Subject: Compact air cylinder for dusty fixtures

Hello,

We build clamping and lifting fixtures for shops that grind iron castings. Grit and oil mist settle on every rod, work their way inside and ruin the seals. We need a compact double-acting air cylinder with one rod that lasts there, and that tells our controller when the rod is fully out. We would take 50,000 a year and hope to pay about 35 euros each, sensor included.

Our valves and force tables are based on a 32 mm bore. The stroke is 50 mm: never less, and at most 1 mm more. Supply is normally 0.5 MPa and at most 1.0 MPa, and the unloaded rod should start at 0.05 MPa. Loads of up to 20 kg run on a guide of their own, sometimes vertically. The heaviest arrive at up to 100 mm/s, and 1 kg loads at up to 500 mm/s. We have exhaust throttles. Misalignment can put 5 N across the rod's end. We hope for 5 million cycles before the seals need changing. The halls are at 5 to 40 °C.

It must fit what we have:
- M5 screws on a 34 mm square, from either end; two on a diagonal are enough
- G1/8 air fittings with studs up to 6 mm, both on one side
- an M8 stud that screws into the rod
- grooves for the 4 mm round position sensors in our stores
- 24 V DC controller inputs with two terminals per sensor

The room is 50 mm wide, 55 mm high and 100 mm long with the rod in, fittings and lead aside. Please stay under 450 g, as many of these ride on moving arms.

We know that your works makes pneumatic components and assembles them by hand, so nothing should need matching or shimming. You also told us that your saw can't hold a piece shorter than half its width.

Kind regards

The designer's answer:

**What the air must do**

The 32 mm bore has 804 mm², which gives 402 N outward at 0.5 MPa. A 16 mm rod leaves 603 mm² and 302 N inward. Lifting 20 kg takes 196 N. I allow 20 N for seal drag, an estimate, and 10 N to reach 100 mm/s within 10 mm. That makes 226 N, so both directions can lift the load once it moves; inward, the start has only 254 N.

At 1.0 MPa the piston pushes with 804 N. That load goes into the front stop whenever the rod meets no resistance. With 20 kg hanging from the rod, the stop takes 1000 N.

The stops see 20.1 kg at 100 mm/s, or 0.10 J, and 1.13 kg at 500 mm/s, or 0.14 J. I set their limit at 0.15 J. The full load at full speed is not possible.

**Fitting 50 mm of stroke into 100 mm**

A tie-rod cylinder carries its ports in two end heads. A G1/8 mouth of 10.4 mm with 3 mm of wall on each side makes a head 16.4 mm long. Two heads, the stroke, a 10 mm piston and 7 mm of projecting rod come to about 100 mm. That leaves no slack, and there are tie rods to fit.

Instead, the ports sit on a rib along the tube, above the collar and the piston. The tube is 73 mm long and the front cover 10 mm. The collar's guide reaches 3 mm into a recess in the piston, and its nose, which carries the rod seal, reaches 4.5 mm into the cover. The total is 90 mm with the rod in.

**One profile for bore, bolts, ports and sensors**

The 34 mm square with 5.5 mm lobes gives a 45 mm section. Milled from solid, the tube would start as a block of about 440 g (45 x 49.5 x 73 mm) and end at about 160 g. At 35 euros and 50,000 a year, an extrusion in aluminium 6063 wins. It brings the rib and eight sensor grooves with it. Steel would put the tube alone near 470 g, over the limit for the whole cylinder, and would shield the piston's magnet.

Between a side groove and the collar's seat, the wall that holds the pressure is 1.7 mm thick. Its hoop stress is 1.0 x 17 / 1.7 = 10 MPa. The tube is hard anodised as a running surface for the piston seal.

**Keeping grit out, and the front openable**

A snap ring could hold the collar, but it gives a scraper no seat. I use a cover with two M6 screws. A rubber scraper on a steel cup is pressed into it, and its 15.5 mm edge wipes the rod ahead of the rod seal. The screws share the 1000 N, or 500 N each.

The two screws take one diagonal of the bolt square. The other diagonal stays open for M5 mounting screws, with counterbores at both ends. The M6 heads lie 1 mm below the cover's face, so that face can bolt flat to a plate.

The cover is a slice of a second extrusion. The saw can't hold a 10 mm slice of a 45 mm profile, so each longer slug gives two covers.

**Closing the rear cheaply**

A screwed rear cap would need more length and more screws. A turned aluminium disc, 3.5 mm thick with an O-ring, goes into the tube, and its rim is swaged into a groove there. The ledge has 74 mm². Pressure on 33 mm puts 855 N on it, or 12 MPa. A 0.15 J blow is estimated at 5.6 kN, or 76 MPa, which is still to be tested. The price: this closure doesn't open again.

**Guiding the rod on a short length**

The hard-chromed C45 rod runs directly in the hard-anodised 6061 collar, without a bush to buy and press. The guide is 8.3 mm long. An acetal wear ring at the rear of the piston is the second bearing.

With the rod out, the two span 14.5 mm and the rod's end stands 68.7 mm ahead of the guide's front edge. So 5 N across it puts 5 x 68.7 / 14.5 = 24 N on the ring and 29 N on the guide. At nominal sizes the ring meets the bore at a tilt of 5.2 mrad; the rod would cock in its guide at 6.6. The difference is 0.02 mm at the ring, which the collar's play in its seat can use up, so these fits must be worked out before release. A guide 10 mm longer would carry more, but it would use up all the room.

**Piston, stops and the first puff of air**

Two lip seals would lengthen the piston. One nitrile ring seals both ways, with only 0.3 mm of squeeze a side for easy starting. Seal, bought magnet ring and wear ring fit on a 10.2 mm piston of 6061, pressed onto the rod, whose end is swaged over.

The stops are metal on metal. In front, the recess floor meets the collar's 19.4 mm end, so air reaches 508 mm² at once: 25 N at 0.05 MPa and 254 N at 0.5 MPa. At the rear, a slotted ring 0.3 mm high lands on the disc.

The stops stand 50.3 mm apart. Tube, collar and piston add ±0.1, ±0.05 and ±0.05 mm, so the stroke is 50.1 to 50.5 mm without matching.

The front port opens through one 2 mm hole and the rear port through two. With the piston home, the rear pair keeps 2.5 mm² open behind the wear ring. At 500 mm/s the front hole passes 603 x 500 / 3.14, or 96 m/s, well below the speed of sound.

**Signalling "rod out" over two wires**

The sensor is a 4 mm round nylon case in a top groove. Its magnetic switch is in series with the controller's input, so two cores are enough. I estimate 1.4 mT at the sensor with the rod out, against a trip point of 1.0 mT. By then the magnet is 4.5 mm past the sensor, so the switch can come on too early: it must sit further forward, at a place still to be worked out. An M2 screw in a brass insert clamps the case, and a lamp shows the state. The 2.6 mm lead runs along the groove and out at the rear, and the potting grips its sheath.

**What is made and what is bought**

Collar, rod, piston and disc are turned. The seals are moulded in nitrile, which suits oil mist and 5 to 40 °C. The wear ring and switch case are injection moulded. O-rings, magnet ring, screws, lead and resin are bought.

**Assembly and service from the front**

1. Swage the disc with its O-ring into the tube, against an anvil in the bore.
2. Press and swage the piston onto the rod, fit its rings, and feed both in from the front. The relief and a 20 degree cone lead the seal in.
3. Add the collar with its seals, then the cover with its scraper, and tighten two screws.
4. Slide in the finished switch, set it with the rod out, and stick on the labels.

For service, with the cylinder off its fixture, the same two screws free everything in the bore except the rear disc and its O-ring.

**Check against the brief**

- Bore 32 mm, stroke 50 to 51 mm: met, 50.1 to 50.5 mm, with no matching or shims.
- 20 kg at 0.5 MPa: to be tested; the least starting force is 254 N against 226 N, and the 20 N of drag in that is an estimate that grows with pressure.
- 1.0 MPa: proof and leakage to be tested. The wall beside a side groove sees 10 MPa; the rear port's floor thins to about 1.3 mm above the swage groove.
- Start at 0.05 MPa: to be tested; 25 N against about 20 N of drag leaves little.
- Arrival speeds: 0.10 and 0.14 J against 0.15 J; to be tested, also at the rod's swaged end and the cover screws, which take the load's blow at the front stop. On the swaged end's 35 mm², 5.6 kN would be 160 MPa; its fatigue life has to be calculated first. There are no cushions, so throttles are required.
- 5 N across the rod: 29 N on the guide; fits to be worked out, wear to be tested. The short guide is the price of the short body.
- 5 million cycles in grit: to be tested.
- Room: met, 45.1 x 49.5 x 90 mm of 50 x 55 x 100, with the label.
- Mass: met at about 360 g of 450, to be confirmed by weighing.
- M5 on 34 mm, M8, sensor grooves: met with 5.5 mm holes, 13 mm of thread and 4.3 mm grooves; whether the magnet trips your sensors is to be tested. Each counterbore leaves only 0.5 to 0.6 mm of wall to the nearest groove or slot.
- G1/8: thread and depth met, 7.5 mm for 6 mm studs; how the fittings seal on the rib's flat, which is only 13 mm wide, is to be tested.
- 24 V, two terminals: met by layout; a signal only when fully out isn't shown until the switch is moved; switching to be tested, as is the creep of the nylon case under its clamping screw.
- 5 to 40 °C: suits nitrile; cold starting to be tested.
- 35 euros: not costed; quotes and assembly times must settle it. The extrusions, the swaged disc and the guide without a bush serve it.

design.py (build123d, millimetres) builds the pieces and their assembly, and ends with product, the parts list, where each made piece names the folder of its shop programs. Its other words: bodies: what moves as one, the first standing still; joins: how the copies of a body hold; joints: a tree, each at 0 in the pose drawn; flexible: thin and springy; stops: copies that meet at the end of a range; cables: drawn only; order: each copy with the way it comes from, and how far; show: about six seconds of the product at work; stands: false if it is held, hung or bolted down; mounted: what a wall, door or bench holds; set: formed after fitting; tube: a soft hose that may be pinched shut; in_place: wound, tied or threaded where it sits; carries: the load of its use; yearly: how many are made in a year; spec: the ratings, loads, sizes and flows of such a product; drives: what moves each axis; tools: tool points with their payload; tolerances: datums, sizes and fits that matter, by piece.

FILE: design.py
"""Compact double-acting air cylinder with a heavy-duty scraper: 32 mm bore, 50 mm stroke, one solid-state switch.

Unless its function says otherwise, a piece lies along its own X, which points to the rear, with its origin on the axis in its front face.
"""
import math

from build123d import *


# Ratings
BORE = 32
ROD_D = 16
STROKE = 50
OVERTRAVEL = 0.3  # the stroke is sold as +1/0, so the stops stand this much further apart
RATED_MPA, MOST_MPA = 0.5, 1.0
ROD_PROJECTION = 7  # in front of the cover, with the piston home
ROD_OUT = 1

# Extruded section of tube and cover
SECTION = 45
BOLT_SQUARE = 34
LOBE_R = (SECTION - BOLT_SQUARE) / 2
LOBE_END = 14.7  # from the centre line to where a lobe falls away at 45 degrees
FLAT = 20.5  # from the axis to the side and bottom flats
SHELF = 21.5  # from the axis to the shelves beside the rib
RIB_TOP = SECTION / 2 + 4.5
RIB_W, RIB_FOOT_W = 14, 14.4
CORNER_R, LIP_R = 0.5, 0.25
GROOVE_D, GROOVE_MOUTH = 4.3, 3
TOP_GROOVE = (10.2, 19.5)  # off the centre line, out from the axis
SIDE_GROOVE = (9.9, 18.4)
COVER_SLOT_W = 4.4
COVER_BLEND = (1.2, 1.7)  # the cover's rib slopes into its slots: wide, high

# Tube
TUBE_L = 23 + STROKE
SEAT_D, COLLAR_SEAT_L = 34, 5  # for the collar
SEAT_LEAD = (1.2, 0.4)  # lead-in for the gasket: long, deep
RELIEF_D, RELIEF_L = 33, 2.3  # behind the seat; wider than the free piston seal, which so passes the front drilling untouched
BORE_LEAD_L = 1.4  # 20 degree cone from the relief into the bore
REAR_SEAT_D, REAR_RECESS = 33, 2  # the recess in the rear face
REAR_LEAD = (0.7, 0.3)  # lead-in for the rear gasket: long, deep
SWAGE_D, SWAGE_W, SWAGE_CONE_L = 34.4, 0.4, 1.2  # saw-tooth groove under the recess; its cone leads the rear gasket on
BREAK = 0.3  # chamfer on edges that lead a piece in
SEAM = 0.2  # chamfer round both ends; in front it marks the seam to the cover
BOLT_HOLE_D, COUNTERBORE_D, COUNTERBORE_L = 5.5, 9, 7  # for ISO 4762 M5 mounting screws
# The ports take ISO 7 R1/8 fittings, which seal in the thread, and G1/8 air fittings with studs to 6 mm.
PORT_D, PORT_PITCH, PORT_CORE_D = 9.728, 0.907, 8.8
PORT_THREAD_L, PORT_L, PORT_MOUTH_D = 7.5, 8.9, 10.4
PORT_X = (10, TUBE_L - 7.5)
AIR_HOLE_D = 2
AIR_HOLES = [(PORT_X[0] - 3.3, 0), *[(PORT_X[1] + 0.5, side * 1.6) for side in (1, -1)]]  # (x, y); the rear pair opens behind the wear ring

# Rear disc: its O-ring seals, and its swaged rim holds
DISC_T, DISC_PLAY, DISC_LAND = 3.5, 0.1, 0.5
REAR_GASKET_BORE, REAR_GASKET_CORD = 31, 1
DISC_GROOVE_D, DISC_GROOVE_W = 31.5, 1.3
PUNCH_BORE, PUNCH_TIP_D, PUNCH_D = 28.4, 29.6, 31.2  # the ring that the swaging punch sinks, over metal that stands solid on the anvil
REAR_SEAT_L = REAR_RECESS + DISC_T

# Front cover and its screws (DIN 7984 M6 x 16)
COVER_L = 10
COVER_MOUTH_D, COVER_MOUTH_L = 27, 2
SCRAPER_SEAT_D = 26
SCRAPER_SEAT_L = 8.5
CUT_BACK_L, CUT_BACK_R, CUT_BACK_FROM_AXIS = 5, 16, 18.2
SCREW_D, SCREW_PITCH, SCREW_L, SCREW_HOLE_D = 6, 1, 16, 6.6
SCREW_HEAD_D, SCREW_HEAD_L, SCREW_KEY, SCREW_KEY_L = 10, 4, 4, 3
SCREW_EDGE, SCREW_UNDER_EDGE, SCREW_KEY_MOUTH_D = 0.6, 0.2, 4.8
SCREW_THREAD_L = 14  # in the tube

# Collar
NOSE_D, NOSE_L = 24, 4.5
SPIGOT_PLAY = 0.1
RIM_FLOAT = 0.1  # the rim is shorter than its seat, so that the screws draw the cover onto the tube
GUIDE_BOSS_D, GUIDE_BOSS_L = 21, 5  # the room round it leads air from the front port to the piston
STOP_D = 19.4  # the boss's narrow end is the front stop: the piston's face stays 2 mm clear, so that the air reaches 84% of its area at once
GUIDE_BREAK = 0.2  # on the guide's front edge
GASKET_BORE, GASKET_CORD = 31, 1.5
GASKET_GROOVE_D, GASKET_GROOVE_W = 31.6, 2
NOSE_WALL, NOSE_HOLE_D = 1.2, 16.4
ROD_SEAL_GROOVE_D, ROD_SEAL_GROOVE_W = 21, 4.5

# Rod seal as moulded
ROD_SEAL_L, ROD_SEAL_HEEL, ROD_SEAL_SPREAD = 4, 2.3, 3.1
ROD_SEAL_V_L, ROD_SEAL_V_ROOT, ROD_SEAL_LIP = 1.6, 0.3, 0.6

# Piston
PISTON_L, PISTON_D = 10.2, 31.4
FRONT_LAND, MIDDLE_LAND, REAR_LAND = 1.2, 0.8, 1
PISTON_RECESS_D, PISTON_RECESS_L = 22, 3
PISTON_TAIL_D = 30.6  # leaves room for the rear port's air
STOP_RING_D, STOP_RING_BORE = 27, 23  # lands on the rear disc, close to its rim
AIR_SLOT_W = 3  # across the stop ring, so that the air reaches the whole face at home
SEAL_GROOVE_D, SEAL_GROOVE_W = 25, 2.5
MAGNET_D, MAGNET_BORE, MAGNET_W, MAGNET_GROOVE_W = 31.2, 23, 2.2, 2.3
# The wear ring is the rod's second bearing. It lies at the rear, and meets the bore before the rod can cock in the collar's guide.
WEAR_RING_W, WEAR_RING_T, WEAR_RING_PLAY, RING_GAP = 2, 1.2, 0.12, 1
WEAR_GROOVE_D, WEAR_GROOVE_W = BORE - WEAR_RING_PLAY - 2 * WEAR_RING_T, 2.1
SEAL_GROOVE_X = FRONT_LAND
MAGNET_GROOVE_X = SEAL_GROOVE_X + SEAL_GROOVE_W + MIDDLE_LAND
WEAR_GROOVE_X = MAGNET_GROOVE_X + MAGNET_GROOVE_W
PISTON_TAIL_X = WEAR_GROOVE_X + WEAR_GROOVE_W + REAR_LAND
PISTON_GROOVES = {"seal": (SEAL_GROOVE_X, SEAL_GROOVE_W, SEAL_GROOVE_D), "magnet": (MAGNET_GROOVE_X, MAGNET_GROOVE_W, MAGNET_BORE),
                  "wear ring": (WEAR_GROOVE_X, WEAR_GROOVE_W, WEAR_GROOVE_D)}

# Piston seal as moulded
SEAL_SQUEEZE = 0.3  # a side; light, so that the rod starts at 0.05 MPa
SEAL_H = (BORE - SEAL_GROOVE_D) / 2 + SEAL_SQUEEZE
SEAL_FOOT_H, SEAL_FLANK_H = 1.1, 2.9
SEAL_W, SEAL_CROWN_W = 2.1, 1.4
SEAL_RELIEFS, SEAL_RELIEF_W = 6, 3

# Rod
ROD_PLAY = 0.12  # in the guide; chrome and anodising leave 0.055 of it
ROD_THREAD_D, ROD_THREAD_PITCH, ROD_THREAD_L = 8, 1.25, 13  # ISO 261 M8
ROD_CORE_D, ROD_CORE_L, ROD_MOUTH_D = 6.8, 17, 9  # core hole
ROD_CORE_POINT = ROD_CORE_L + ROD_CORE_D / 2 / math.tan(math.radians(140 / 2))
ROD_TIP_D, ROD_TIP_L = 14.4, 1.3
FLATS, FLATS_L = 14, 6
SPIGOT_D, SPIGOT_GRIP = 10, 0.03  # ground, and pressed into the piston
FLARE, FLARE_SUNK = 1, 0.2  # the end as swaged over, below the piston's face

# Scraper
CUP_X, CUP_T, CUP_BEND_R = 4, 0.5, 1
CUP_GRIP, CUP_GRINDING = 0.04, 0.1  # on the diameter: press fit, and what is ground off after drawing
CUP_HOLE_D = 19
LIP_X, LIP_TIP_D, LIP_FOOT_D, LIP_FOOT_L = 0.3, 16.8, 21, 0.6
LIP_BORE, LIP_LAND, LIP_RELIEF_D, LIP_BACK_L = 15.5, 0.6, 17.4, 0.8

SWITCH_X = 22
SWITCH_L, SWITCH_D, SWITCH_RIB_W, SWITCH_TOP, SWITCH_EDGE_R = 22, 4, 2.8, 2.4, 0.2
SET_SCREW_X, SET_SCREW_L, SET_SCREW_MOUTH_D = 2.1, 4, 2.2  # tightened to 0.05 to 0.1 N m
SET_SCREW_D, SET_SCREW_PITCH = 2, 0.4
SET_SCREW_HOLE_D = 2.1  # the screw passes the nylon free, and pulls on the insert alone
INSERT_D, INSERT_L, INSERT_EDGE = 2.8, 3, 0.1  # a brass barrel, tapped across and moulded into the nose
SET_SCREW_POINT, SET_SCREW_SLOT = 0.5, (0.3, 0.8)  # slot: wide, deep
WINDOW_X, WINDOW_L, WINDOW_W, WINDOW_R = 8.5, 3.4, 1.6, 0.4
LENS_T, LENS_TAPER = 1, 5  # it wedges flush in the window, and shuts it for potting
NOTCH_L, NOTCH_W = 1.8, 1  # in the rib's rear end, for the potting needle
CHANNEL_L, CHANNEL_TOP = 5, 1.85  # leads the resin from the notch past the lead
POCKET_X, POCKET_D, POCKET_DRAFT = 3.6, 2.7, 0.5
RAIL_L, RAIL_LEAD_L, RAIL_GAP, BOARD_PLAY = 10, 2.5, 1.8, 0.1  # four rails in the pocket guide and clock the board
BOARD_L, BOARD_W, BOARD_T = 14.6, 2.4, 0.8
SENSOR_X, LAMP_X = 1.6, WINDOW_X - POCKET_X  # on the board
CORE_PADS = [(12.2, -0.3), (13.6, 0.3)]  # on the board, for the brown and the blue core
PARTS_X = (0.5, 11.5)  # from, to along the board
PARTS_ROOM, SENSOR_ROOM, LAMP_ROOM = (1.4, 0.55), (1.4, 1.6, 0.7), (0.8, 0.5, 0.9)  # what the parts keep free of resin
LEAD_D, CORE_D = 2.6, 0.55
LEAD_OUT = 14  # drawn behind the tube; the lead is 0.5 m long

LABEL_T, LABEL_R = 0.1, 1.2
SIDE_LABEL_X, SIDE_LABEL_L, SIDE_LABEL_W = 44.3, 25.5, 12.5
TYPE_LABEL_X, TYPE_LABEL_L, TYPE_LABEL_LEG = 43, 20, 2

# Places worked out from the sizes
AXIS_Z = SECTION / 2
TUBE_END_X = COVER_L + TUBE_L
DISC_X = TUBE_END_X - REAR_SEAT_L
PISTON_HOME_X = DISC_X - PISTON_L
ROD_SHOULDER_X = ROD_PROJECTION + PISTON_HOME_X + PISTON_RECESS_L
ROD_L = ROD_SHOULDER_X + PISTON_TAIL_X - PISTON_RECESS_L - FLARE_SUNK
COLLAR_X = COVER_L - NOSE_L
RIM_END_X = NOSE_L + COLLAR_SEAT_L - RIM_FLOAT
COLLAR_L = NOSE_L + COLLAR_SEAT_L + GUIDE_BOSS_L
GASKET_X = NOSE_L + COLLAR_SEAT_L / 2
CUP_L = SCRAPER_SEAT_L - CUP_X
CUP_D = SCRAPER_SEAT_D + CUP_GRIP
CUP_DRAWN_D = CUP_D + CUP_GRINDING
BOLT = BOLT_SQUARE / 2
OPEN_CORNERS = [(BOLT, BOLT), (-BOLT, -BOLT)]  # (y, z)
SCREW_CORNERS = [(-BOLT, BOLT), (BOLT, -BOLT)]
LIP_OFFSET = GROOVE_MOUTH / 2 + LIP_R
SWITCH_LIFT = math.sqrt((GROOVE_D / 2 + LIP_R) ** 2 - LIP_OFFSET**2) - math.sqrt((SWITCH_D / 2 + LIP_R) ** 2 - LIP_OFFSET**2)
ALONG_X = dict(rotation=(0, 90, 0), align=(Align.CENTER, Align.CENTER, Align.MIN))
FROM_BASE = (Align.CENTER, Align.CENTER, Align.MIN)


def half_section(*points):
    """A closed outline through (x, diameter) points, to be revolved about X."""
    with BuildSketch() as sketch:
        with BuildLine():
            Polyline([(x, d / 2) for x, d in points], close=True)
        make_face()
    return sketch.sketch


def groove_places():
    """The eight switch grooves; each opens along its own x."""
    places = []
    for angle, (off, out) in ((90, TOP_GROOVE), (0, SIDE_GROOVE), (180, SIDE_GROOVE), (270, SIDE_GROOVE)):
        places += [Rot(0, 0, angle) * Pos(out, side * off) for side in (1, -1)]
    return places


def extrusion_outline(groove_d, mouth, blend=None):
    """The outside of the extrusion, seen along the bore: four lobes, the port rib and the grooves."""
    half = SECTION / 2
    side_end, shelf_end = LOBE_END - (half - FLAT), LOBE_END - (half - SHELF)
    foot = [(RIB_FOOT_W / 2, SHELF + blend[1]), (RIB_FOOT_W / 2 + blend[0], SHELF)] if blend else [(RIB_FOOT_W / 2, SHELF)]
    right = [(RIB_W / 2, RIB_TOP), *foot, (shelf_end, SHELF), (LOBE_END, half), (half, half), (half, LOBE_END),
             (FLAT, side_end), (FLAT, -side_end), (half, -LOBE_END), (half, -half), (LOBE_END, -half), (side_end, -FLAT)]
    with BuildSketch() as sketch:
        Polygon(*right[::-1], *[(-y, z) for y, z in right], align=None)
        fillet([v for v in sketch.vertices() if min(abs(v.X), abs(v.Y)) < half - 0.1], CORNER_R)
        fillet([v for v in sketch.vertices() if min(abs(v.X), abs(v.Y)) > half - 0.1], LOBE_R)
        with Locations(*groove_places()):
            Circle(groove_d / 2, mode=Mode.SUBTRACT)
            Rectangle(groove_d, mouth, align=(Align.MIN, Align.CENTER), mode=Mode.SUBTRACT)
        edges = sketch.face().outer_wire().order_edges()
        sharp = [a @ 1 for a, b in zip(edges, [*edges[1:], edges[0]]) if (a % 1).get_angle(b % 0) > 5]
        fillet([v for v in sketch.vertices() if any((Vector(v) - p).length < 1e-4 for p in sharp)], LIP_R)
    return sketch.sketch


def make_tube():
    with BuildPart() as tube:
        extrude(Plane.YZ * extrusion_outline(GROOVE_D, GROOVE_MOUTH), TUBE_L, dir=(1, 0, 0))
        chamfer(tube.faces().filter_by(Axis.X).edges(), SEAM)
        # Bore, with the collar's seat and the seal's lead-in in front, and the disc's seat and swage groove behind
        cone, step, ledge = COLLAR_SEAT_L + RELIEF_L, TUBE_L - REAR_SEAT_L, TUBE_L - REAR_RECESS
        revolve(half_section(
            (0, 0), (0, SEAT_D + 2 * SEAT_LEAD[1]), (SEAT_LEAD[0], SEAT_D), (COLLAR_SEAT_L, SEAT_D),
            (COLLAR_SEAT_L, RELIEF_D), (cone, RELIEF_D), (cone + BORE_LEAD_L, BORE), (step, BORE), (step, REAR_SEAT_D),
            (ledge - SWAGE_W - SWAGE_CONE_L, REAR_SEAT_D), (ledge - SWAGE_W, SWAGE_D), (ledge, SWAGE_D), (ledge, REAR_SEAT_D),
            (TUBE_L - REAR_LEAD[0], REAR_SEAT_D), (TUBE_L, REAR_SEAT_D + 2 * REAR_LEAD[1]), (TUBE_L, 0)), Axis.X, mode=Mode.SUBTRACT)
        # Corner holes, counterbored at the rear; two are tapped for the cover
        with Locations(Plane.YZ.offset(TUBE_L)):
            with Locations(*OPEN_CORNERS):
                CounterBoreHole(BOLT_HOLE_D / 2, COUNTERBORE_D / 2, COUNTERBORE_L)
            with Locations(*SCREW_CORNERS):
                CounterBoreHole((SCREW_D - SCREW_PITCH) / 2, COUNTERBORE_D / 2, COUNTERBORE_L)
        with Locations(*[(0, y, z) for y, z in SCREW_CORNERS]):
            Cylinder(SCREW_D / 2, SCREW_THREAD_L, **ALONG_X, mode=Mode.SUBTRACT)
            Cone(SCREW_D / 2 + BREAK, SCREW_D / 2, BREAK, **ALONG_X, mode=Mode.SUBTRACT)
        # Ports, and the drillings from their floors into the chambers
        with Locations(*[(x, 0, RIB_TOP) for x in PORT_X]):
            CounterSinkHole(PORT_D / 2, PORT_MOUTH_D / 2, PORT_THREAD_L, 90)
            Hole(PORT_CORE_D / 2, PORT_L)
        with Locations(*[(x, y, RIB_TOP) for x, y in AIR_HOLES]):
            Hole(AIR_HOLE_D / 2, RIB_TOP - BORE / 4)
    return tube.part


def disc_with_rim(*rim):
    """The rear disc with its O-ring groove; the (x, diameter) points behind the groove are given."""
    d, groove_end = REAR_SEAT_D - DISC_PLAY, DISC_LAND + DISC_GROOVE_W
    with BuildPart() as disc:
        revolve(half_section((0, 0), (0, d), (DISC_LAND, d), (DISC_LAND, DISC_GROOVE_D), (groove_end, DISC_GROOVE_D), (groove_end, d),
                             *rim, (DISC_T, 0)), Axis.X)
    return disc.part


def rear_disc_blank():
    return disc_with_rim((DISC_T, REAR_SEAT_D - DISC_PLAY))


def make_rear_disc():
    """As swaged: the punch has sunk a ring in the outer face, and spread the rim beside it into the tube's groove."""
    root = DISC_T - SWAGE_W - SWAGE_CONE_L
    rim = [(root, REAR_SEAT_D), (DISC_T - SWAGE_W, SWAGE_D), (DISC_T, SWAGE_D)]
    punch_area = math.pi / 4 * ((PUNCH_D**2 + PUNCH_D * PUNCH_TIP_D + PUNCH_TIP_D**2) / 3 - PUNCH_BORE**2)
    floor = DISC_T - (disc_with_rim(*rim).volume - rear_disc_blank().volume) / punch_area
    return disc_with_rim(*rim, (DISC_T, PUNCH_D), (floor, PUNCH_TIP_D), (floor, PUNCH_BORE), (DISC_T, PUNCH_BORE))


def cut_back_centres():
    """Centres (y, z) of the arcs that clear the screw heads, on the diagonal."""
    far = (CUT_BACK_FROM_AXIS + CUT_BACK_R) / math.sqrt(2)
    return [(math.copysign(far, y), math.copysign(far, z)) for y, z in SCREW_CORNERS]


def make_front_cover():
    with BuildPart() as cover:
        extrude(Plane.YZ * extrusion_outline(COVER_SLOT_W, COVER_SLOT_W, COVER_BLEND), COVER_L, dir=(1, 0, 0))
        # Mouth, scraper seat with its lead-in, and the bore that centres on the collar's nose
        lead = (COVER_MOUTH_D - SCRAPER_SEAT_D) / 2
        revolve(half_section(
            (0, 0), (0, COVER_MOUTH_D), (COVER_MOUTH_L, COVER_MOUTH_D), (COVER_MOUTH_L + lead, SCRAPER_SEAT_D),
            (SCRAPER_SEAT_L, SCRAPER_SEAT_D), (SCRAPER_SEAT_L, NOSE_D), (COVER_L - BREAK, NOSE_D),
            (COVER_L, NOSE_D + 2 * BREAK), (COVER_L, 0)), Axis.X, mode=Mode.SUBTRACT)
        # Two corners are cut back for the screw heads
        with BuildSketch(Plane.YZ):
            with Locations(*cut_back_centres()):
                Circle(CUT_BACK_R)
        extrude(amount=CUT_BACK_L, mode=Mode.SUBTRACT)
        with Locations(*[(0, y, z) for y, z in SCREW_CORNERS]):
            Cylinder(SCREW_HOLE_D / 2, COVER_L, **ALONG_X, mode=Mode.SUBTRACT)
        # The other two take the mounting screws
        with Locations(*[(0, y, z) for y, z in OPEN_CORNERS]):
            Cylinder(BOLT_HOLE_D / 2, COVER_L, **ALONG_X, mode=Mode.SUBTRACT)
            Cylinder(COUNTERBORE_D / 2, COUNTERBORE_L, **ALONG_X, mode=Mode.SUBTRACT)
    return cover.part


def make_collar():
    nose, rim = NOSE_D - SPIGOT_PLAY, SEAT_D - SPIGOT_PLAY
    seal_end = NOSE_WALL + ROD_SEAL_GROOVE_W
    with BuildPart() as collar:
        revolve(half_section(
            (0, NOSE_HOLE_D), (0, nose - 2 * BREAK), (BREAK, nose), (NOSE_L, nose), (NOSE_L, rim - 2 * BREAK), (NOSE_L + BREAK, rim),
            (RIM_END_X - BREAK, rim), (RIM_END_X, rim - 2 * BREAK), (RIM_END_X, GUIDE_BOSS_D),
            (COLLAR_L - (GUIDE_BOSS_D - STOP_D) / 2, GUIDE_BOSS_D), (COLLAR_L, STOP_D), (COLLAR_L, ROD_D + 2 * BREAK), (COLLAR_L - BREAK, ROD_D),
            (seal_end + GUIDE_BREAK, ROD_D), (seal_end, ROD_D + 2 * GUIDE_BREAK), (seal_end, ROD_SEAL_GROOVE_D),
            (NOSE_WALL, ROD_SEAL_GROOVE_D), (NOSE_WALL, NOSE_HOLE_D)), Axis.X)
        # Groove for the gasket
        a, b = GASKET_X - GASKET_GROOVE_W / 2, GASKET_X + GASKET_GROOVE_W / 2
        revolve(half_section((a, GASKET_GROOVE_D), (b, GASKET_GROOVE_D), (b, SEAT_D), (a, SEAT_D)), Axis.X, mode=Mode.SUBTRACT)
    return collar.part


def make_piston():
    sink = FLARE + FLARE_SUNK
    with BuildPart() as piston:
        revolve(half_section(
            (0, PISTON_RECESS_D), (0, PISTON_D - 2 * BREAK), (BREAK, PISTON_D), (MAGNET_GROOVE_X, PISTON_D),
            (MAGNET_GROOVE_X, PISTON_TAIL_D), (PISTON_TAIL_X - BREAK, PISTON_TAIL_D), (PISTON_TAIL_X, PISTON_TAIL_D - 2 * BREAK),
            (PISTON_TAIL_X, SPIGOT_D + 2 * sink), (PISTON_TAIL_X - sink, SPIGOT_D),
            (PISTON_RECESS_L + 2 * BREAK, SPIGOT_D), (PISTON_RECESS_L, SPIGOT_D + 4 * BREAK), (PISTON_RECESS_L, PISTON_RECESS_D)), Axis.X)
        # Grooves for seal, magnet and wear ring
        for x, w, d in PISTON_GROOVES.values():
            revolve(half_section((x, d), (x + w, d), (x + w, BORE), (x, BORE)), Axis.X, mode=Mode.SUBTRACT)
        # Stop ring with its air slot
        with BuildSketch(Plane.YZ.offset(PISTON_TAIL_X)):
            Circle(STOP_RING_D / 2)
            Circle(STOP_RING_BORE / 2, mode=Mode.SUBTRACT)
            Rectangle(BORE, AIR_SLOT_W, mode=Mode.SUBTRACT)
        extrude(amount=PISTON_L - PISTON_TAIL_X)
    return piston.part


def rod_with_end(*end):
    """The rod, from its tip to the end of the spigot, whose last (x, diameter) points are given."""
    d, spigot = ROD_D - ROD_PLAY, SPIGOT_D + SPIGOT_GRIP
    with BuildPart() as rod:
        revolve(half_section(
            (ROD_CORE_POINT, 0), (ROD_CORE_L, ROD_CORE_D), (ROD_THREAD_L, ROD_CORE_D), (ROD_THREAD_L, ROD_THREAD_D),
            ((ROD_MOUTH_D - ROD_THREAD_D) / 2, ROD_THREAD_D), (0, ROD_MOUTH_D), (0, ROD_TIP_D), (ROD_TIP_L, d),
            (ROD_SHOULDER_X - BREAK, d), (ROD_SHOULDER_X, d - 2 * BREAK), (ROD_SHOULDER_X, spigot), *end), Axis.X)
        # Spanner flats; they run out at 45 degrees, so that the seals slide over them
        rise = (ROD_D - FLATS) / 2
        with BuildSketch() as flats:
            Polygon((0, FLATS / 2), (FLATS_L, FLATS / 2), (FLATS_L + rise, ROD_D / 2), (0, ROD_D / 2), align=None)
            mirror(about=Plane.XZ)
        extrude(flats.sketch, ROD_D / 2, both=True, mode=Mode.SUBTRACT)
    return rod.part


def make_piston_rod():
    """As swaged into the piston's countersink."""
    spigot = SPIGOT_D + SPIGOT_GRIP
    return rod_with_end((ROD_L - FLARE + SPIGOT_GRIP / 2, spigot), (ROD_L, SPIGOT_D + 2 * FLARE), (ROD_L, 0))


def make_piston_seal():
    foot, side = SEAL_GROOVE_D / 2, (SEAL_W - SEAL_CROWN_W) / 2
    crown = foot + SEAL_H - SEAL_CROWN_W / 2
    with BuildPart() as seal:
        with BuildSketch():
            with Locations((SEAL_W / 2, foot)):
                Rectangle(SEAL_W, SEAL_FLANK_H, align=(Align.CENTER, Align.MIN))
                Rectangle(SEAL_CROWN_W, crown - foot, align=(Align.CENTER, Align.MIN))
            with Locations((SEAL_W / 2, crown)):
                Circle(SEAL_CROWN_W / 2)
        revolve(axis=Axis.X)
        # Reliefs in both flanks let the pressure reach the seal's side
        with BuildSketch(Plane.YZ, Plane.YZ.offset(SEAL_W - side)):
            with PolarLocations(foot + SEAL_FOOT_H, SEAL_RELIEFS):
                Rectangle(SEAL_H, SEAL_RELIEF_W, align=(Align.MIN, Align.CENTER))
        extrude(amount=side, mode=Mode.SUBTRACT)
    return seal.part


def make_rod_seal():
    """Two lips, with the V between them toward the chamber."""
    mid = (ROD_D - ROD_PLAY + ROD_SEAL_GROOVE_D) / 2
    root, lip = ROD_SEAL_L - ROD_SEAL_V_L, ROD_SEAL_SPREAD - 2 * ROD_SEAL_LIP
    with BuildPart() as seal:
        revolve(half_section(
            (0, mid - ROD_SEAL_HEEL), (0, mid + ROD_SEAL_HEEL), (root, mid + ROD_SEAL_HEEL), (ROD_SEAL_L, mid + ROD_SEAL_SPREAD),
            (ROD_SEAL_L, mid + lip), (root, mid + ROD_SEAL_V_ROOT), (root, mid - ROD_SEAL_V_ROOT), (ROD_SEAL_L, mid - lip),
            (ROD_SEAL_L, mid - ROD_SEAL_SPREAD), (root, mid - ROD_SEAL_HEEL)), Axis.X)
    return seal.part


def split_ring(outer, inner, width):
    with BuildPart() as ring:
        with BuildSketch(Plane.YZ):
            Circle(outer / 2)
            Circle(inner / 2, mode=Mode.SUBTRACT)
            Rectangle(outer, RING_GAP, align=(Align.MIN, Align.CENTER), mode=Mode.SUBTRACT)
        extrude(amount=width)
    return ring.part


def make_wear_ring():
    return split_ring(BORE - WEAR_RING_PLAY, WEAR_GROOVE_D, WEAR_RING_W)


def make_magnet_ring():
    return split_ring(MAGNET_D, MAGNET_BORE, MAGNET_W)


def o_ring(bore, cord):
    """Its axis is z."""
    with BuildPart() as ring:
        Torus((bore + cord) / 2, cord / 2)
    return ring.part


def make_tube_gasket():
    return o_ring(GASKET_BORE, GASKET_CORD)


def make_rear_gasket():
    return o_ring(REAR_GASKET_BORE, REAR_GASKET_CORD)


def make_scraper_cup():
    with BuildPart() as cup:
        Cylinder(CUP_DRAWN_D / 2, CUP_L, **ALONG_X)
        fillet(cup.faces().sort_by(Axis.X)[0].edges(), CUP_BEND_R + CUP_T)
        offset(amount=-CUP_T, openings=cup.faces().sort_by(Axis.X)[-1])
        Cylinder(CUP_HOLE_D / 2, CUP_T, **ALONG_X, mode=Mode.SUBTRACT)
        # The outside is ground to its press fit
        Cylinder(CUP_D / 2, CUP_L, **ALONG_X, mode=Mode.INTERSECT)
    return cup.part


def make_scraper_lip():
    """Moulded round the rim of the cup's hole; its origin is the cup's."""
    tip, back = LIP_X - CUP_X, CUP_T + LIP_BACK_L
    with BuildPart() as lip:
        revolve(half_section(
            (tip, LIP_BORE), (tip, LIP_TIP_D), (-LIP_FOOT_L, LIP_FOOT_D), (0, LIP_FOOT_D), (0, CUP_HOLE_D), (CUP_T, CUP_HOLE_D),
            (CUP_T, LIP_FOOT_D), (back, LIP_FOOT_D), (back, LIP_RELIEF_D), (-LIP_FOOT_L, LIP_RELIEF_D), (tip + LIP_LAND, LIP_BORE)), Axis.X)
    return lip.part


def make_cover_screw():
    """Its axis is z, with the shank pointing to -z."""
    with BuildPart() as screw:
        Cylinder(SCREW_HEAD_D / 2, SCREW_HEAD_L, align=FROM_BASE)
        fillet(screw.faces().sort_by(Axis.Z)[-1].edges(), SCREW_EDGE)
        chamfer(screw.faces().sort_by(Axis.Z)[0].edges(), SCREW_UNDER_EDGE)
        with Locations((0, 0, -SCREW_L)):
            Cylinder(SCREW_D / 2, SCREW_L, align=FROM_BASE)
        chamfer(screw.faces().sort_by(Axis.Z)[0].edges(), SCREW_EDGE)
        with BuildSketch(Plane.XY.offset(SCREW_HEAD_L)):
            RegularPolygon(SCREW_KEY / 2, 6, major_radius=False)
        extrude(amount=-SCREW_KEY_L, mode=Mode.SUBTRACT)
        with Locations((0, 0, SCREW_HEAD_L - SCREW_EDGE)):
            Cone(SCREW_KEY_MOUTH_D / 2 - SCREW_EDGE, SCREW_KEY_MOUTH_D / 2, SCREW_EDGE, align=FROM_BASE, mode=Mode.SUBTRACT)
    return screw.part


def board_rails():
    """Four rails, drafted toward the pocket's mouth, that leave a slot with a lead-in for each edge of the board."""
    slope, end = math.tan(math.radians(POCKET_DRAFT)), POCKET_X + RAIL_L + RAIL_LEAD_L
    slot, gap, outside = (BOARD_T + BOARD_PLAY) / 2, RAIL_GAP / 2, SWITCH_D / 2
    with BuildPart() as rails:
        with BuildSketch(Plane.XZ):
            Polygon((POCKET_X, slot), (POCKET_X + RAIL_L, slot + slope * RAIL_L), (end, outside), (POCKET_X, outside), align=None)
        extrude(amount=outside, both=True)
        with BuildSketch():
            wide = gap + slope * (end - POCKET_X)
            Polygon((POCKET_X, -gap), (end, -wide), (end, wide), (POCKET_X, gap), align=None)
        extrude(amount=outside, mode=Mode.SUBTRACT)
        mirror(about=Plane.XY)
    return rails.part


def switch_pocket(length=SWITCH_L - POCKET_X):
    """The room for board and lead, with the notch and channel through which it is potted, mouth up."""
    notch, end = SWITCH_L - NOTCH_L, POCKET_X + length
    rails = board_rails()
    with BuildPart() as pocket:
        with Locations((POCKET_X, 0, 0)):
            Cone(POCKET_D / 2, POCKET_D / 2 + length * math.tan(math.radians(POCKET_DRAFT)), length, **ALONG_X)
        add(rails, mode=Mode.SUBTRACT)
        with BuildSketch(Plane.XZ):
            Polygon((notch - CHANNEL_L, 0), (end, 0), (end, SWITCH_TOP), (notch, SWITCH_TOP), (notch, CHANNEL_TOP),
                    (notch - CHANNEL_L, POCKET_D / 2), align=None)
        extrude(amount=NOTCH_W / 2, both=True)
    return pocket.part


def make_switch_lens(depth=LENS_T):
    """Its origin is the middle of its top face."""
    with BuildPart() as lens:
        with BuildSketch():
            RectangleRounded(WINDOW_L, WINDOW_W, WINDOW_R)
        extrude(amount=-depth, taper=LENS_TAPER)
    return lens.part


def switch_room():
    """The pocket, and the lens's seat above it."""
    with BuildPart() as room:
        add(switch_pocket())
        with Locations((WINDOW_X, 0, SWITCH_TOP)):
            add(make_switch_lens(SWITCH_TOP))
    return room.part


def insert_barrel():
    """The insert before it is drilled; its origin is its middle."""
    with BuildPart() as barrel:
        Cylinder(INSERT_D / 2, INSERT_L, rotation=(0, 90, 0))
        chamfer(barrel.faces().filter_by(Axis.X).edges(), INSERT_EDGE)
    return barrel.part


def make_threaded_insert():
    """Its origin is its middle, and the thread runs along z."""
    with BuildPart() as insert:
        add(insert_barrel())
        Hole(SET_SCREW_D / 2)
    return insert.part


def make_switch_case():
    with BuildPart() as case:
        with BuildSketch(Plane.YZ) as section:
            Circle(SWITCH_D / 2)
            Rectangle(SWITCH_RIB_W, SWITCH_TOP, align=(Align.CENTER, Align.MIN))
            fillet(section.vertices().group_by(Axis.Y)[-1], SWITCH_EDGE_R)
        extrude(amount=SWITCH_L)
        add(switch_room(), mode=Mode.SUBTRACT)
        # The insert, whose rear end is the pocket's floor, and the screw's way to it
        with Locations((SET_SCREW_X, 0, 0)):
            add(insert_barrel(), mode=Mode.SUBTRACT)
        with Locations((SET_SCREW_X, 0, SWITCH_TOP)):
            CounterSinkHole(SET_SCREW_HOLE_D / 2, SET_SCREW_MOUTH_D / 2, counter_sink_angle=90)
    return case.part


def make_switch_board():
    with BuildPart() as board:
        Box(BOARD_L, BOARD_W, BOARD_T, align=(Align.MIN, Align.CENTER, Align.MIN))
    return board.part


def make_switch_potting():
    """Clear resin that fills the case round board, parts and cores, grips the lead, and leads the lamp's light to the lens."""
    with BuildPart() as potting:
        add(switch_room())
        with Locations((WINDOW_X, 0, SWITCH_TOP)):
            add(make_switch_lens(), mode=Mode.SUBTRACT)
        with Locations((POCKET_X, 0, -BOARD_T / 2)):
            add(make_switch_board(), mode=Mode.SUBTRACT)
        with Locations((POCKET_X + sum(PARTS_X) / 2, 0, 0)):
            Box(PARTS_X[1] - PARTS_X[0], PARTS_ROOM[0], BOARD_T + 2 * PARTS_ROOM[1], mode=Mode.SUBTRACT)
        with Locations((POCKET_X + SENSOR_X, 0, -BOARD_T / 2 - SENSOR_ROOM[2])):
            Box(*SENSOR_ROOM, align=FROM_BASE, mode=Mode.SUBTRACT)
        with Locations((POCKET_X + LAMP_X, 0, BOARD_T / 2)):
            Box(*LAMP_ROOM, align=FROM_BASE, mode=Mode.SUBTRACT)
        with Locations(*[(POCKET_X + x - CORE_D, y, BOARD_T / 2) for x, y in CORE_PADS]):
            Box(BOARD_L / 4, CORE_D, CORE_D, align=(Align.MIN, Align.CENTER, Align.MIN), mode=Mode.SUBTRACT)
        with Locations((POCKET_X + BOARD_L, 0, 0)):
            Cylinder(LEAD_D / 2, SWITCH_L, **ALONG_X, mode=Mode.SUBTRACT)
    return potting.part


def make_set_screw():
    """Its axis is z, with the origin in its top face."""
    with BuildPart() as screw:
        with Locations((0, 0, -SET_SCREW_L)):
            Cylinder(SET_SCREW_D / 2, SET_SCREW_L, align=FROM_BASE)
        chamfer(screw.faces().sort_by(Axis.Z)[0].edges(), SET_SCREW_POINT)
        Box(SET_SCREW_D, *SET_SCREW_SLOT, align=(Align.CENTER, Align.CENTER, Align.MAX), mode=Mode.SUBTRACT)
    return screw.part


def make_side_label():
    """Flat, on z = 0."""
    with BuildPart() as label:
        with BuildSketch():
            RectangleRounded(SIDE_LABEL_L, SIDE_LABEL_W, LABEL_R)
        extrude(amount=LABEL_T)
    return label.part


def make_type_label():
    """Wrapped round a lobe, whose centre line is its X."""
    with BuildPart() as label:
        with BuildSketch(Plane.YZ):
            Circle(LOBE_R + LABEL_T)
            Circle(LOBE_R, mode=Mode.SUBTRACT)
            Rectangle(2 * LOBE_R, 2 * LOBE_R, align=(Align.MAX, Align.MIN), mode=Mode.INTERSECT)
        extrude(amount=TYPE_LABEL_L / 2, both=True)
        for leg in (Plane((0, 0, LOBE_R), (1, 0, 0), (0, 0, 1)), Plane((0, -LOBE_R, 0), (-1, 0, 0), (0, -1, 0))):
            with BuildSketch(leg) as sketch:
                Rectangle(TYPE_LABEL_L, TYPE_LABEL_LEG, align=(Align.CENTER, Align.MIN))
                fillet(sketch.vertices().group_by(Axis.Y)[-1], LABEL_R)
            extrude(amount=LABEL_T)
    return label.part


def on_axis(x, turn=(0, 0, 0)):
    return Location((x, 0, AXIS_Z), turn)

PISTON_X = PISTON_HOME_X - ROD_OUT
TIP_X = -ROD_PROJECTION - ROD_OUT
BOARD_X = SWITCH_X + POCKET_X
SWITCH_Y, GROOVE_Z = -TOP_GROOVE[0], AXIS_Z + TOP_GROOVE[1]
SWITCH_Z = GROOVE_Z + SWITCH_LIFT  # its screw lifts it against the groove's lips
SET_SCREW_Z = GROOVE_Z - math.sqrt((GROOVE_D / 2) ** 2 - (SET_SCREW_D / 2 - SET_SCREW_POINT) ** 2) + SET_SCREW_L

if __name__ == "__main__":
    cover_screw = make_cover_screw()
    assembly = Compound(children=[
        on_axis(COVER_L) * make_tube(),  # Tube-1
        on_axis(DISC_X) * make_rear_disc(),  # Rear disc-1
        on_axis(DISC_X + DISC_LAND + DISC_GROOVE_W / 2, (0, 90, 0)) * make_rear_gasket(),  # Rear gasket-1
        on_axis(COLLAR_X) * make_collar(),  # Collar-1
        on_axis(COLLAR_X + NOSE_WALL) * make_rod_seal(),  # Rod seal-1
        on_axis(COLLAR_X + GASKET_X, (0, 90, 0)) * make_tube_gasket(),  # Tube gasket-1
        on_axis(0) * make_front_cover(),  # Front cover-1
        on_axis(CUP_X) * make_scraper_cup(),  # Scraper cup-1
        on_axis(CUP_X) * make_scraper_lip(),  # Scraper lip-1
        *[Location((CUT_BACK_L, y, AXIS_Z + z), (30, -90, 0)) * cover_screw for y, z in SCREW_CORNERS],  # Cover screw
        on_axis(TIP_X) * make_piston_rod(),  # Piston rod-1
        on_axis(PISTON_X) * make_piston(),  # Piston-1
        on_axis(PISTON_X + WEAR_GROOVE_X + (WEAR_GROOVE_W - WEAR_RING_W) / 2) * make_wear_ring(),  # Wear ring-1
        on_axis(PISTON_X + SEAL_GROOVE_X + (SEAL_GROOVE_W - SEAL_W) / 2) * make_piston_seal(),  # Piston seal-1
        on_axis(PISTON_X + MAGNET_GROOVE_X + (MAGNET_GROOVE_W - MAGNET_W) / 2) * make_magnet_ring(),  # Magnet ring-1
        Location((SWITCH_X, SWITCH_Y, SWITCH_Z)) * make_switch_case(),  # Switch case-1
        Location((SWITCH_X + SET_SCREW_X, SWITCH_Y, SWITCH_Z)) * make_threaded_insert(),  # Threaded insert-1
        Location((SWITCH_X + WINDOW_X, SWITCH_Y, SWITCH_Z + SWITCH_TOP)) * make_switch_lens(),  # Switch lens-1
        Location((BOARD_X, SWITCH_Y, SWITCH_Z - BOARD_T / 2)) * make_switch_board(),  # Switch board-1
        Location((SWITCH_X, SWITCH_Y, SWITCH_Z)) * make_switch_potting(),  # Switch potting-1
        Location((SWITCH_X + SET_SCREW_X, SWITCH_Y, SET_SCREW_Z)) * make_set_screw(),  # Set screw-1
        Location((SIDE_LABEL_X, -FLAT, AXIS_Z), (90, 0, 0)) * make_side_label(),  # Side label-1
        Location((TYPE_LABEL_X, -BOLT, AXIS_Z + BOLT)) * make_type_label(),  # Type label-1
    ])

PUSH_AREA = math.pi * BORE**2 / 4
HOME, OUT = -ROD_OUT, STROKE + OVERTRAVEL - ROD_OUT
CHAMBER = [TUBE_END_X / 2, 0, AXIS_Z + (BORE + ROD_D) / 4]  # behind the piston with the rod out, in front of it when home
PORT_Z = AXIS_Z + RIB_TOP - 2
FRONT, REAR = [-1, 0, 0], [1, 0, 0]

product = {
    "name": "Compact air cylinder, 32 mm bore, 50 mm stroke, with scraper and switch",
    "yearly": 50000,
    "pieces": {
        "Tube": {"folder": "tube", "material": "aluminium 6063-T6", "finish": "anodised aluminium"},
        "Rear disc": {"folder": "rear_disc", "material": "aluminium 5052-H32", "finish": "anodised aluminium", "set": True},
        "Rear gasket": {"bought": f"ORING {REAR_GASKET_BORE}x{REAR_GASKET_CORD}", "material": "rubber NBR"},
        "Collar": {"folder": "collar", "material": "aluminium 6061-T6", "finish": "anodised aluminium"},
        "Rod seal": {"folder": "rod_seal", "material": "rubber NBR", "finish": "black rubber"},
        "Tube gasket": {"bought": f"ORING {GASKET_BORE}x{GASKET_CORD}", "material": "rubber NBR"},
        "Front cover": {"folder": "front_cover", "material": "aluminium 6063-T6", "finish": "anodised aluminium"},
        "Scraper cup": {"folder": "scraper_cup", "material": "steel DC01", "finish": "#5c6046 zinc steel"},
        "Scraper lip": {"folder": "scraper_lip", "material": "rubber NBR", "finish": "#3a2e2b rubber"},
        "Cover screw": {"bought": "low-head socket cap screw DIN 7984 M6x16, class 8.8, nickel plated, with a thread-locking patch",
                        "material": "steel", "finish": "nickel", "grams": 5.5,
                        "threads": [{"male": True, "d": SCREW_D, "pitch": SCREW_PITCH, "from": [0, 0, 0], "to": [0, 0, -SCREW_L]}]},
        "Piston rod": {"folder": "piston_rod", "material": "steel C45", "finish": "chrome", "set": True},
        "Piston": {"folder": "piston", "material": "aluminium 6061-T6", "finish": "aluminium"},  # chromated
        "Wear ring": {"folder": "wear_ring", "material": "acetal (POM)", "finish": "white plastic", "flexible": True},
        "Piston seal": {"folder": "piston_seal", "material": "rubber NBR", "finish": "black rubber"},
        "Magnet ring": {"bought": f"split ring magnet {MAGNET_D} x {MAGNET_BORE} x {MAGNET_W}, ferrite bonded in nitrile rubber, 0.24 T, magnetised axially",
                        "material": "rubber NBR", "finish": "dark grey rubber", "grams": 2.8},  # nine tenths of its weight are ferrite
        "Switch case": {"folder": "switch_case", "material": "PA6", "finish": "#deded8 plastic"},
        "Threaded insert": {"folder": "threaded_insert", "material": "brass C360", "finish": "brass"},
        "Switch lens": {"folder": "switch_lens", "material": "PC", "finish": "clear"},
        "Switch board": {"folder": "switch_board", "material": "FR4", "finish": "green plastic"},
        "Switch potting": {"bought": "clear epoxy potting resin", "material": "resin", "finish": "clear", "grams": 0.1},
        "Set screw": {"bought": f"slotted set screw ISO 4766 M{SET_SCREW_D}x{SET_SCREW_L}", "material": "steel", "finish": "zinc steel", "grams": 0.07,
                      "threads": [{"male": True, "d": SET_SCREW_D, "pitch": SET_SCREW_PITCH, "from": [0, 0, 0], "to": [0, 0, -SET_SCREW_L]}]},
        "Side label": {"folder": "side_label", "material": "PET", "finish": "#1c3f94 plastic"},
        "Type label": {"folder": "type_label", "material": "PET", "finish": "white plastic"},  # it comes flat and wraps as it is stuck on
    },
    "bodies": {"tube": ["Tube-1"], "rod": ["Piston rod-1", "Piston-1", "Wear ring-1", "Piston seal-1", "Magnet ring-1"]},
    "joins": [
        ["Rear disc-1", "Tube-1", "stake"],
        ["Piston rod-1", "Piston-1", "press"],
        ["Piston rod-1", "Piston-1", "stake"],
        ["Scraper lip-1", "Scraper cup-1", "overmould"],
        ["Scraper cup-1", "Front cover-1", "press"],
        ["Switch case-1", "Threaded insert-1", "overmould"],
        ["Switch lens-1", "Switch case-1", "glue"],
        ["Switch potting-1", "Switch case-1", "glue"],
        ["Switch potting-1", "Switch board-1", "glue"],
        ["Side label-1", "Tube-1", "glue"],
        ["Type label-1", "Tube-1", "glue"],
    ],
    # Air drives the slide; the round rod is free to spin all round, and nothing drives that. Bore, rod and seals carry a film of lithium grease.
    "joints": [{"name": "stroke", "type": "turn-slide", "on": "tube", "moves": "rod", "at": [0, 0, AXIS_Z], "axis": FRONT,
                "range": {"slide": [HOME, OUT]}}],
    "stops": [{"joint": "stroke.slide", "at": HOME, "between": ["Piston-1", "Rear disc-1"]},
              {"joint": "stroke.slide", "at": OUT, "between": ["Piston-1", "Collar-1"]}],
    "drives": [{"joint": "stroke.slide", "by": ["Tube-1", "Piston-1"], "rated": round(RATED_MPA * PUSH_AREA), "peak": round(MOST_MPA * PUSH_AREA),
                "speed": 500, "brake": False}],
    # The payload runs along the rod on a guide of its own; the stops take 0.15 J, which is 20 kg at 120 mm/s or 1 kg at 500
    "tools": [{"on": "Piston rod-1", "at": [TIP_X, 0, AXIS_Z], "payload_kg": 20}],
    # Air: 0.05 to 1.0 MPa from the machine's 5/2 valve. The rear port drives the rod out (402 N at 0.5 MPa), the front port
    #   draws it back (302 N). The machine's dump valve is the stop; there is no motor, brake or fan.
    # Rail: 24 V DC (10 to 28) from the controller, 2.5 to 40 mA through its input, which is in series with the switch.
    # Sensor: the piston's magnet trips U1 on the switch board with the rod out; Q1 lights the lamp, and Q3 carries the input's current.
    #   The two-core lead reaches it: brown (plus) on J1, blue (minus) on J2. The potting grips its sheath and is its relief.
    #   The zener D2 across the cores clamps surges, and carries the input's current if they are swapped.
    "cables": [
        {"d": LEAD_D, "finish": "light grey plastic",
         "through": [["tube", [x, SWITCH_Y, SWITCH_Z], REAR] for x in (BOARD_X + BOARD_L, TUBE_END_X, TUBE_END_X + LEAD_OUT)]},
        *[{"d": CORE_D, "finish": f"{colour} plastic",
           "through": [["tube", [BOARD_X + along, SWITCH_Y + y, SWITCH_Z + (BOARD_T + CORE_D) / 2], REAR] for along in (x, BOARD_L)]}
          for colour, (x, y) in zip(("brown", "blue"), CORE_PADS)],
    ],
    "order": [
        {"put": ["Tube-1"]},
        {"group": "rear closure", "steps": [{"put": ["Rear disc-1"]}, {"put": ["Rear gasket-1"], "from": FRONT, "travel": 5}]},
        {"put": ["@rear closure"], "from": REAR, "travel": 10},  # swaged against an anvil that stands in the bore, so that the tube carries none of the force
        {"group": "piston and rod", "steps": [
            {"put": ["Piston rod-1"]},
            {"put": ["Piston-1"], "from": REAR, "travel": 15},
            {"put": ["Piston seal-1"], "from": FRONT, "travel": 85},
            {"put": ["Magnet ring-1"], "from": REAR, "travel": 10},
            {"put": ["Wear ring-1"], "from": REAR, "travel": 8}]},
        {"put": ["@piston and rod"], "from": FRONT, "travel": 75},  # the wear ring enters first, and centres the seal for its lead-in
        {"group": "collar", "steps": [
            {"put": ["Collar-1"]},
            {"put": ["Rod seal-1"], "from": FRONT, "travel": 8},
            {"put": ["Tube gasket-1"], "from": REAR, "travel": 12}]},
        {"put": ["@collar"], "from": FRONT, "travel": 32},
        # The lip is moulded onto the cup, not pushed into it
        {"group": "scraper", "steps": [{"put": ["Scraper cup-1"]}, {"put": ["Scraper lip-1"], "from": FRONT, "travel": 5}]},
        {"group": "cover", "steps": [{"put": ["Front cover-1"]}, {"put": ["@scraper"], "from": FRONT, "travel": 12}]},
        {"put": ["@cover"], "from": FRONT, "travel": 22},
        {"put": ["Cover screw-1", "Cover screw-2"], "from": FRONT, "travel": 25},
        {"group": "switch", "steps": [
            {"put": ["Threaded insert-1"]},
            {"put": ["Switch case-1"], "from": FRONT, "travel": 25},  # it is moulded over the insert, not pushed onto it
            {"put": ["Switch board-1"], "from": REAR, "travel": 20},
            {"put": ["Switch lens-1"], "from": [0, 0, 1], "travel": 5},  # after the board, so that no part passes under its gate's vestige
            {"put": ["Switch potting-1"], "in_place": "poured"},
            {"put": ["Set screw-1"], "from": [0, 0, 1], "travel": 8}]},
        {"put": ["@switch"], "from": REAR, "travel": 65},
        {"put": ["Side label-1"], "from": [0, -1, 0], "travel": 10},
        {"put": ["Type label-1"], "from": [0, -1, 1], "travel": 10},
    ],
    "show": [
        {"move": {"stroke.slide": OUT}, "seconds": 1.2},
        {"light": True, "seconds": 0.8},
        {"light": False, "move": {"stroke.slide": HOME}, "seconds": 1.2},
        {"move": {"stroke.slide": OUT}, "seconds": 0.5},
        {"light": True, "move": {"stroke.turn": 90}, "seconds": 1.1},
        {"light": False, "move": {"stroke.slide": 0, "stroke.turn": 0}, "seconds": 1.2},
    ],
    # The three lengths that set the stroke
    "tolerances": {
        "Tube": {"datums": [[0, 0, SECTION / 2], [COLLAR_SEAT_L / 2, 0, SEAT_D / 2], [TUBE_L / 2, -FLAT, 0]],
                 "features": [{"at": [TUBE_L - REAR_SEAT_L, 0, (BORE + REAR_SEAT_D) / 4], "place": 0.1}]},
        "Collar": {"datums": [[NOSE_L, 0, (NOSE_D + SEAT_D) / 4], [RIM_END_X, 0, ROD_D / 2]],
                   "features": [{"at": [COLLAR_L, 0, (ROD_D + STOP_D) / 4], "place": 0.05}]},
        "Piston": {"datums": [[PISTON_RECESS_L, 0, (ROD_D + STOP_D) / 4], [PISTON_L / 2, 0, SPIGOT_D / 2]],
                   "features": [{"at": [PISTON_L, 0, (STOP_RING_BORE + STOP_RING_D) / 4], "place": 0.05}]},
    },
    "stands": False,
    "mounted": ["Tube-1"],
    "carries": [{"on": ["Piston rod-1"], "newtons": round(MOST_MPA * PUSH_AREA), "way": REAR}],
    "spec": {
        "size": [None, SECTION, AXIS_Z + RIB_TOP],
        "grams": 400,
        "mates": [["Tube-1", "G1/8"], ["Piston rod-1", "M8"], ["Tube-1", f"holes {BOLT_SQUARE}"]],
        "loads": [{"in": "Tube-1", "bar": 10 * MOST_MPA}],
        "volts": 24,
        "flows": [
            {"of": "air", "bar": 10 * MOST_MPA, "in": [COVER_L + PORT_X[1], 0, PORT_Z], "out": CHAMBER, "open": {"stroke.slide": OUT}, "bore": 2},
            {"of": "air", "bar": 10 * MOST_MPA, "in": [COVER_L + PORT_X[0], 0, PORT_Z], "out": CHAMBER, "open": {"stroke.slide": HOME}, "bore": 2}],
    },
}
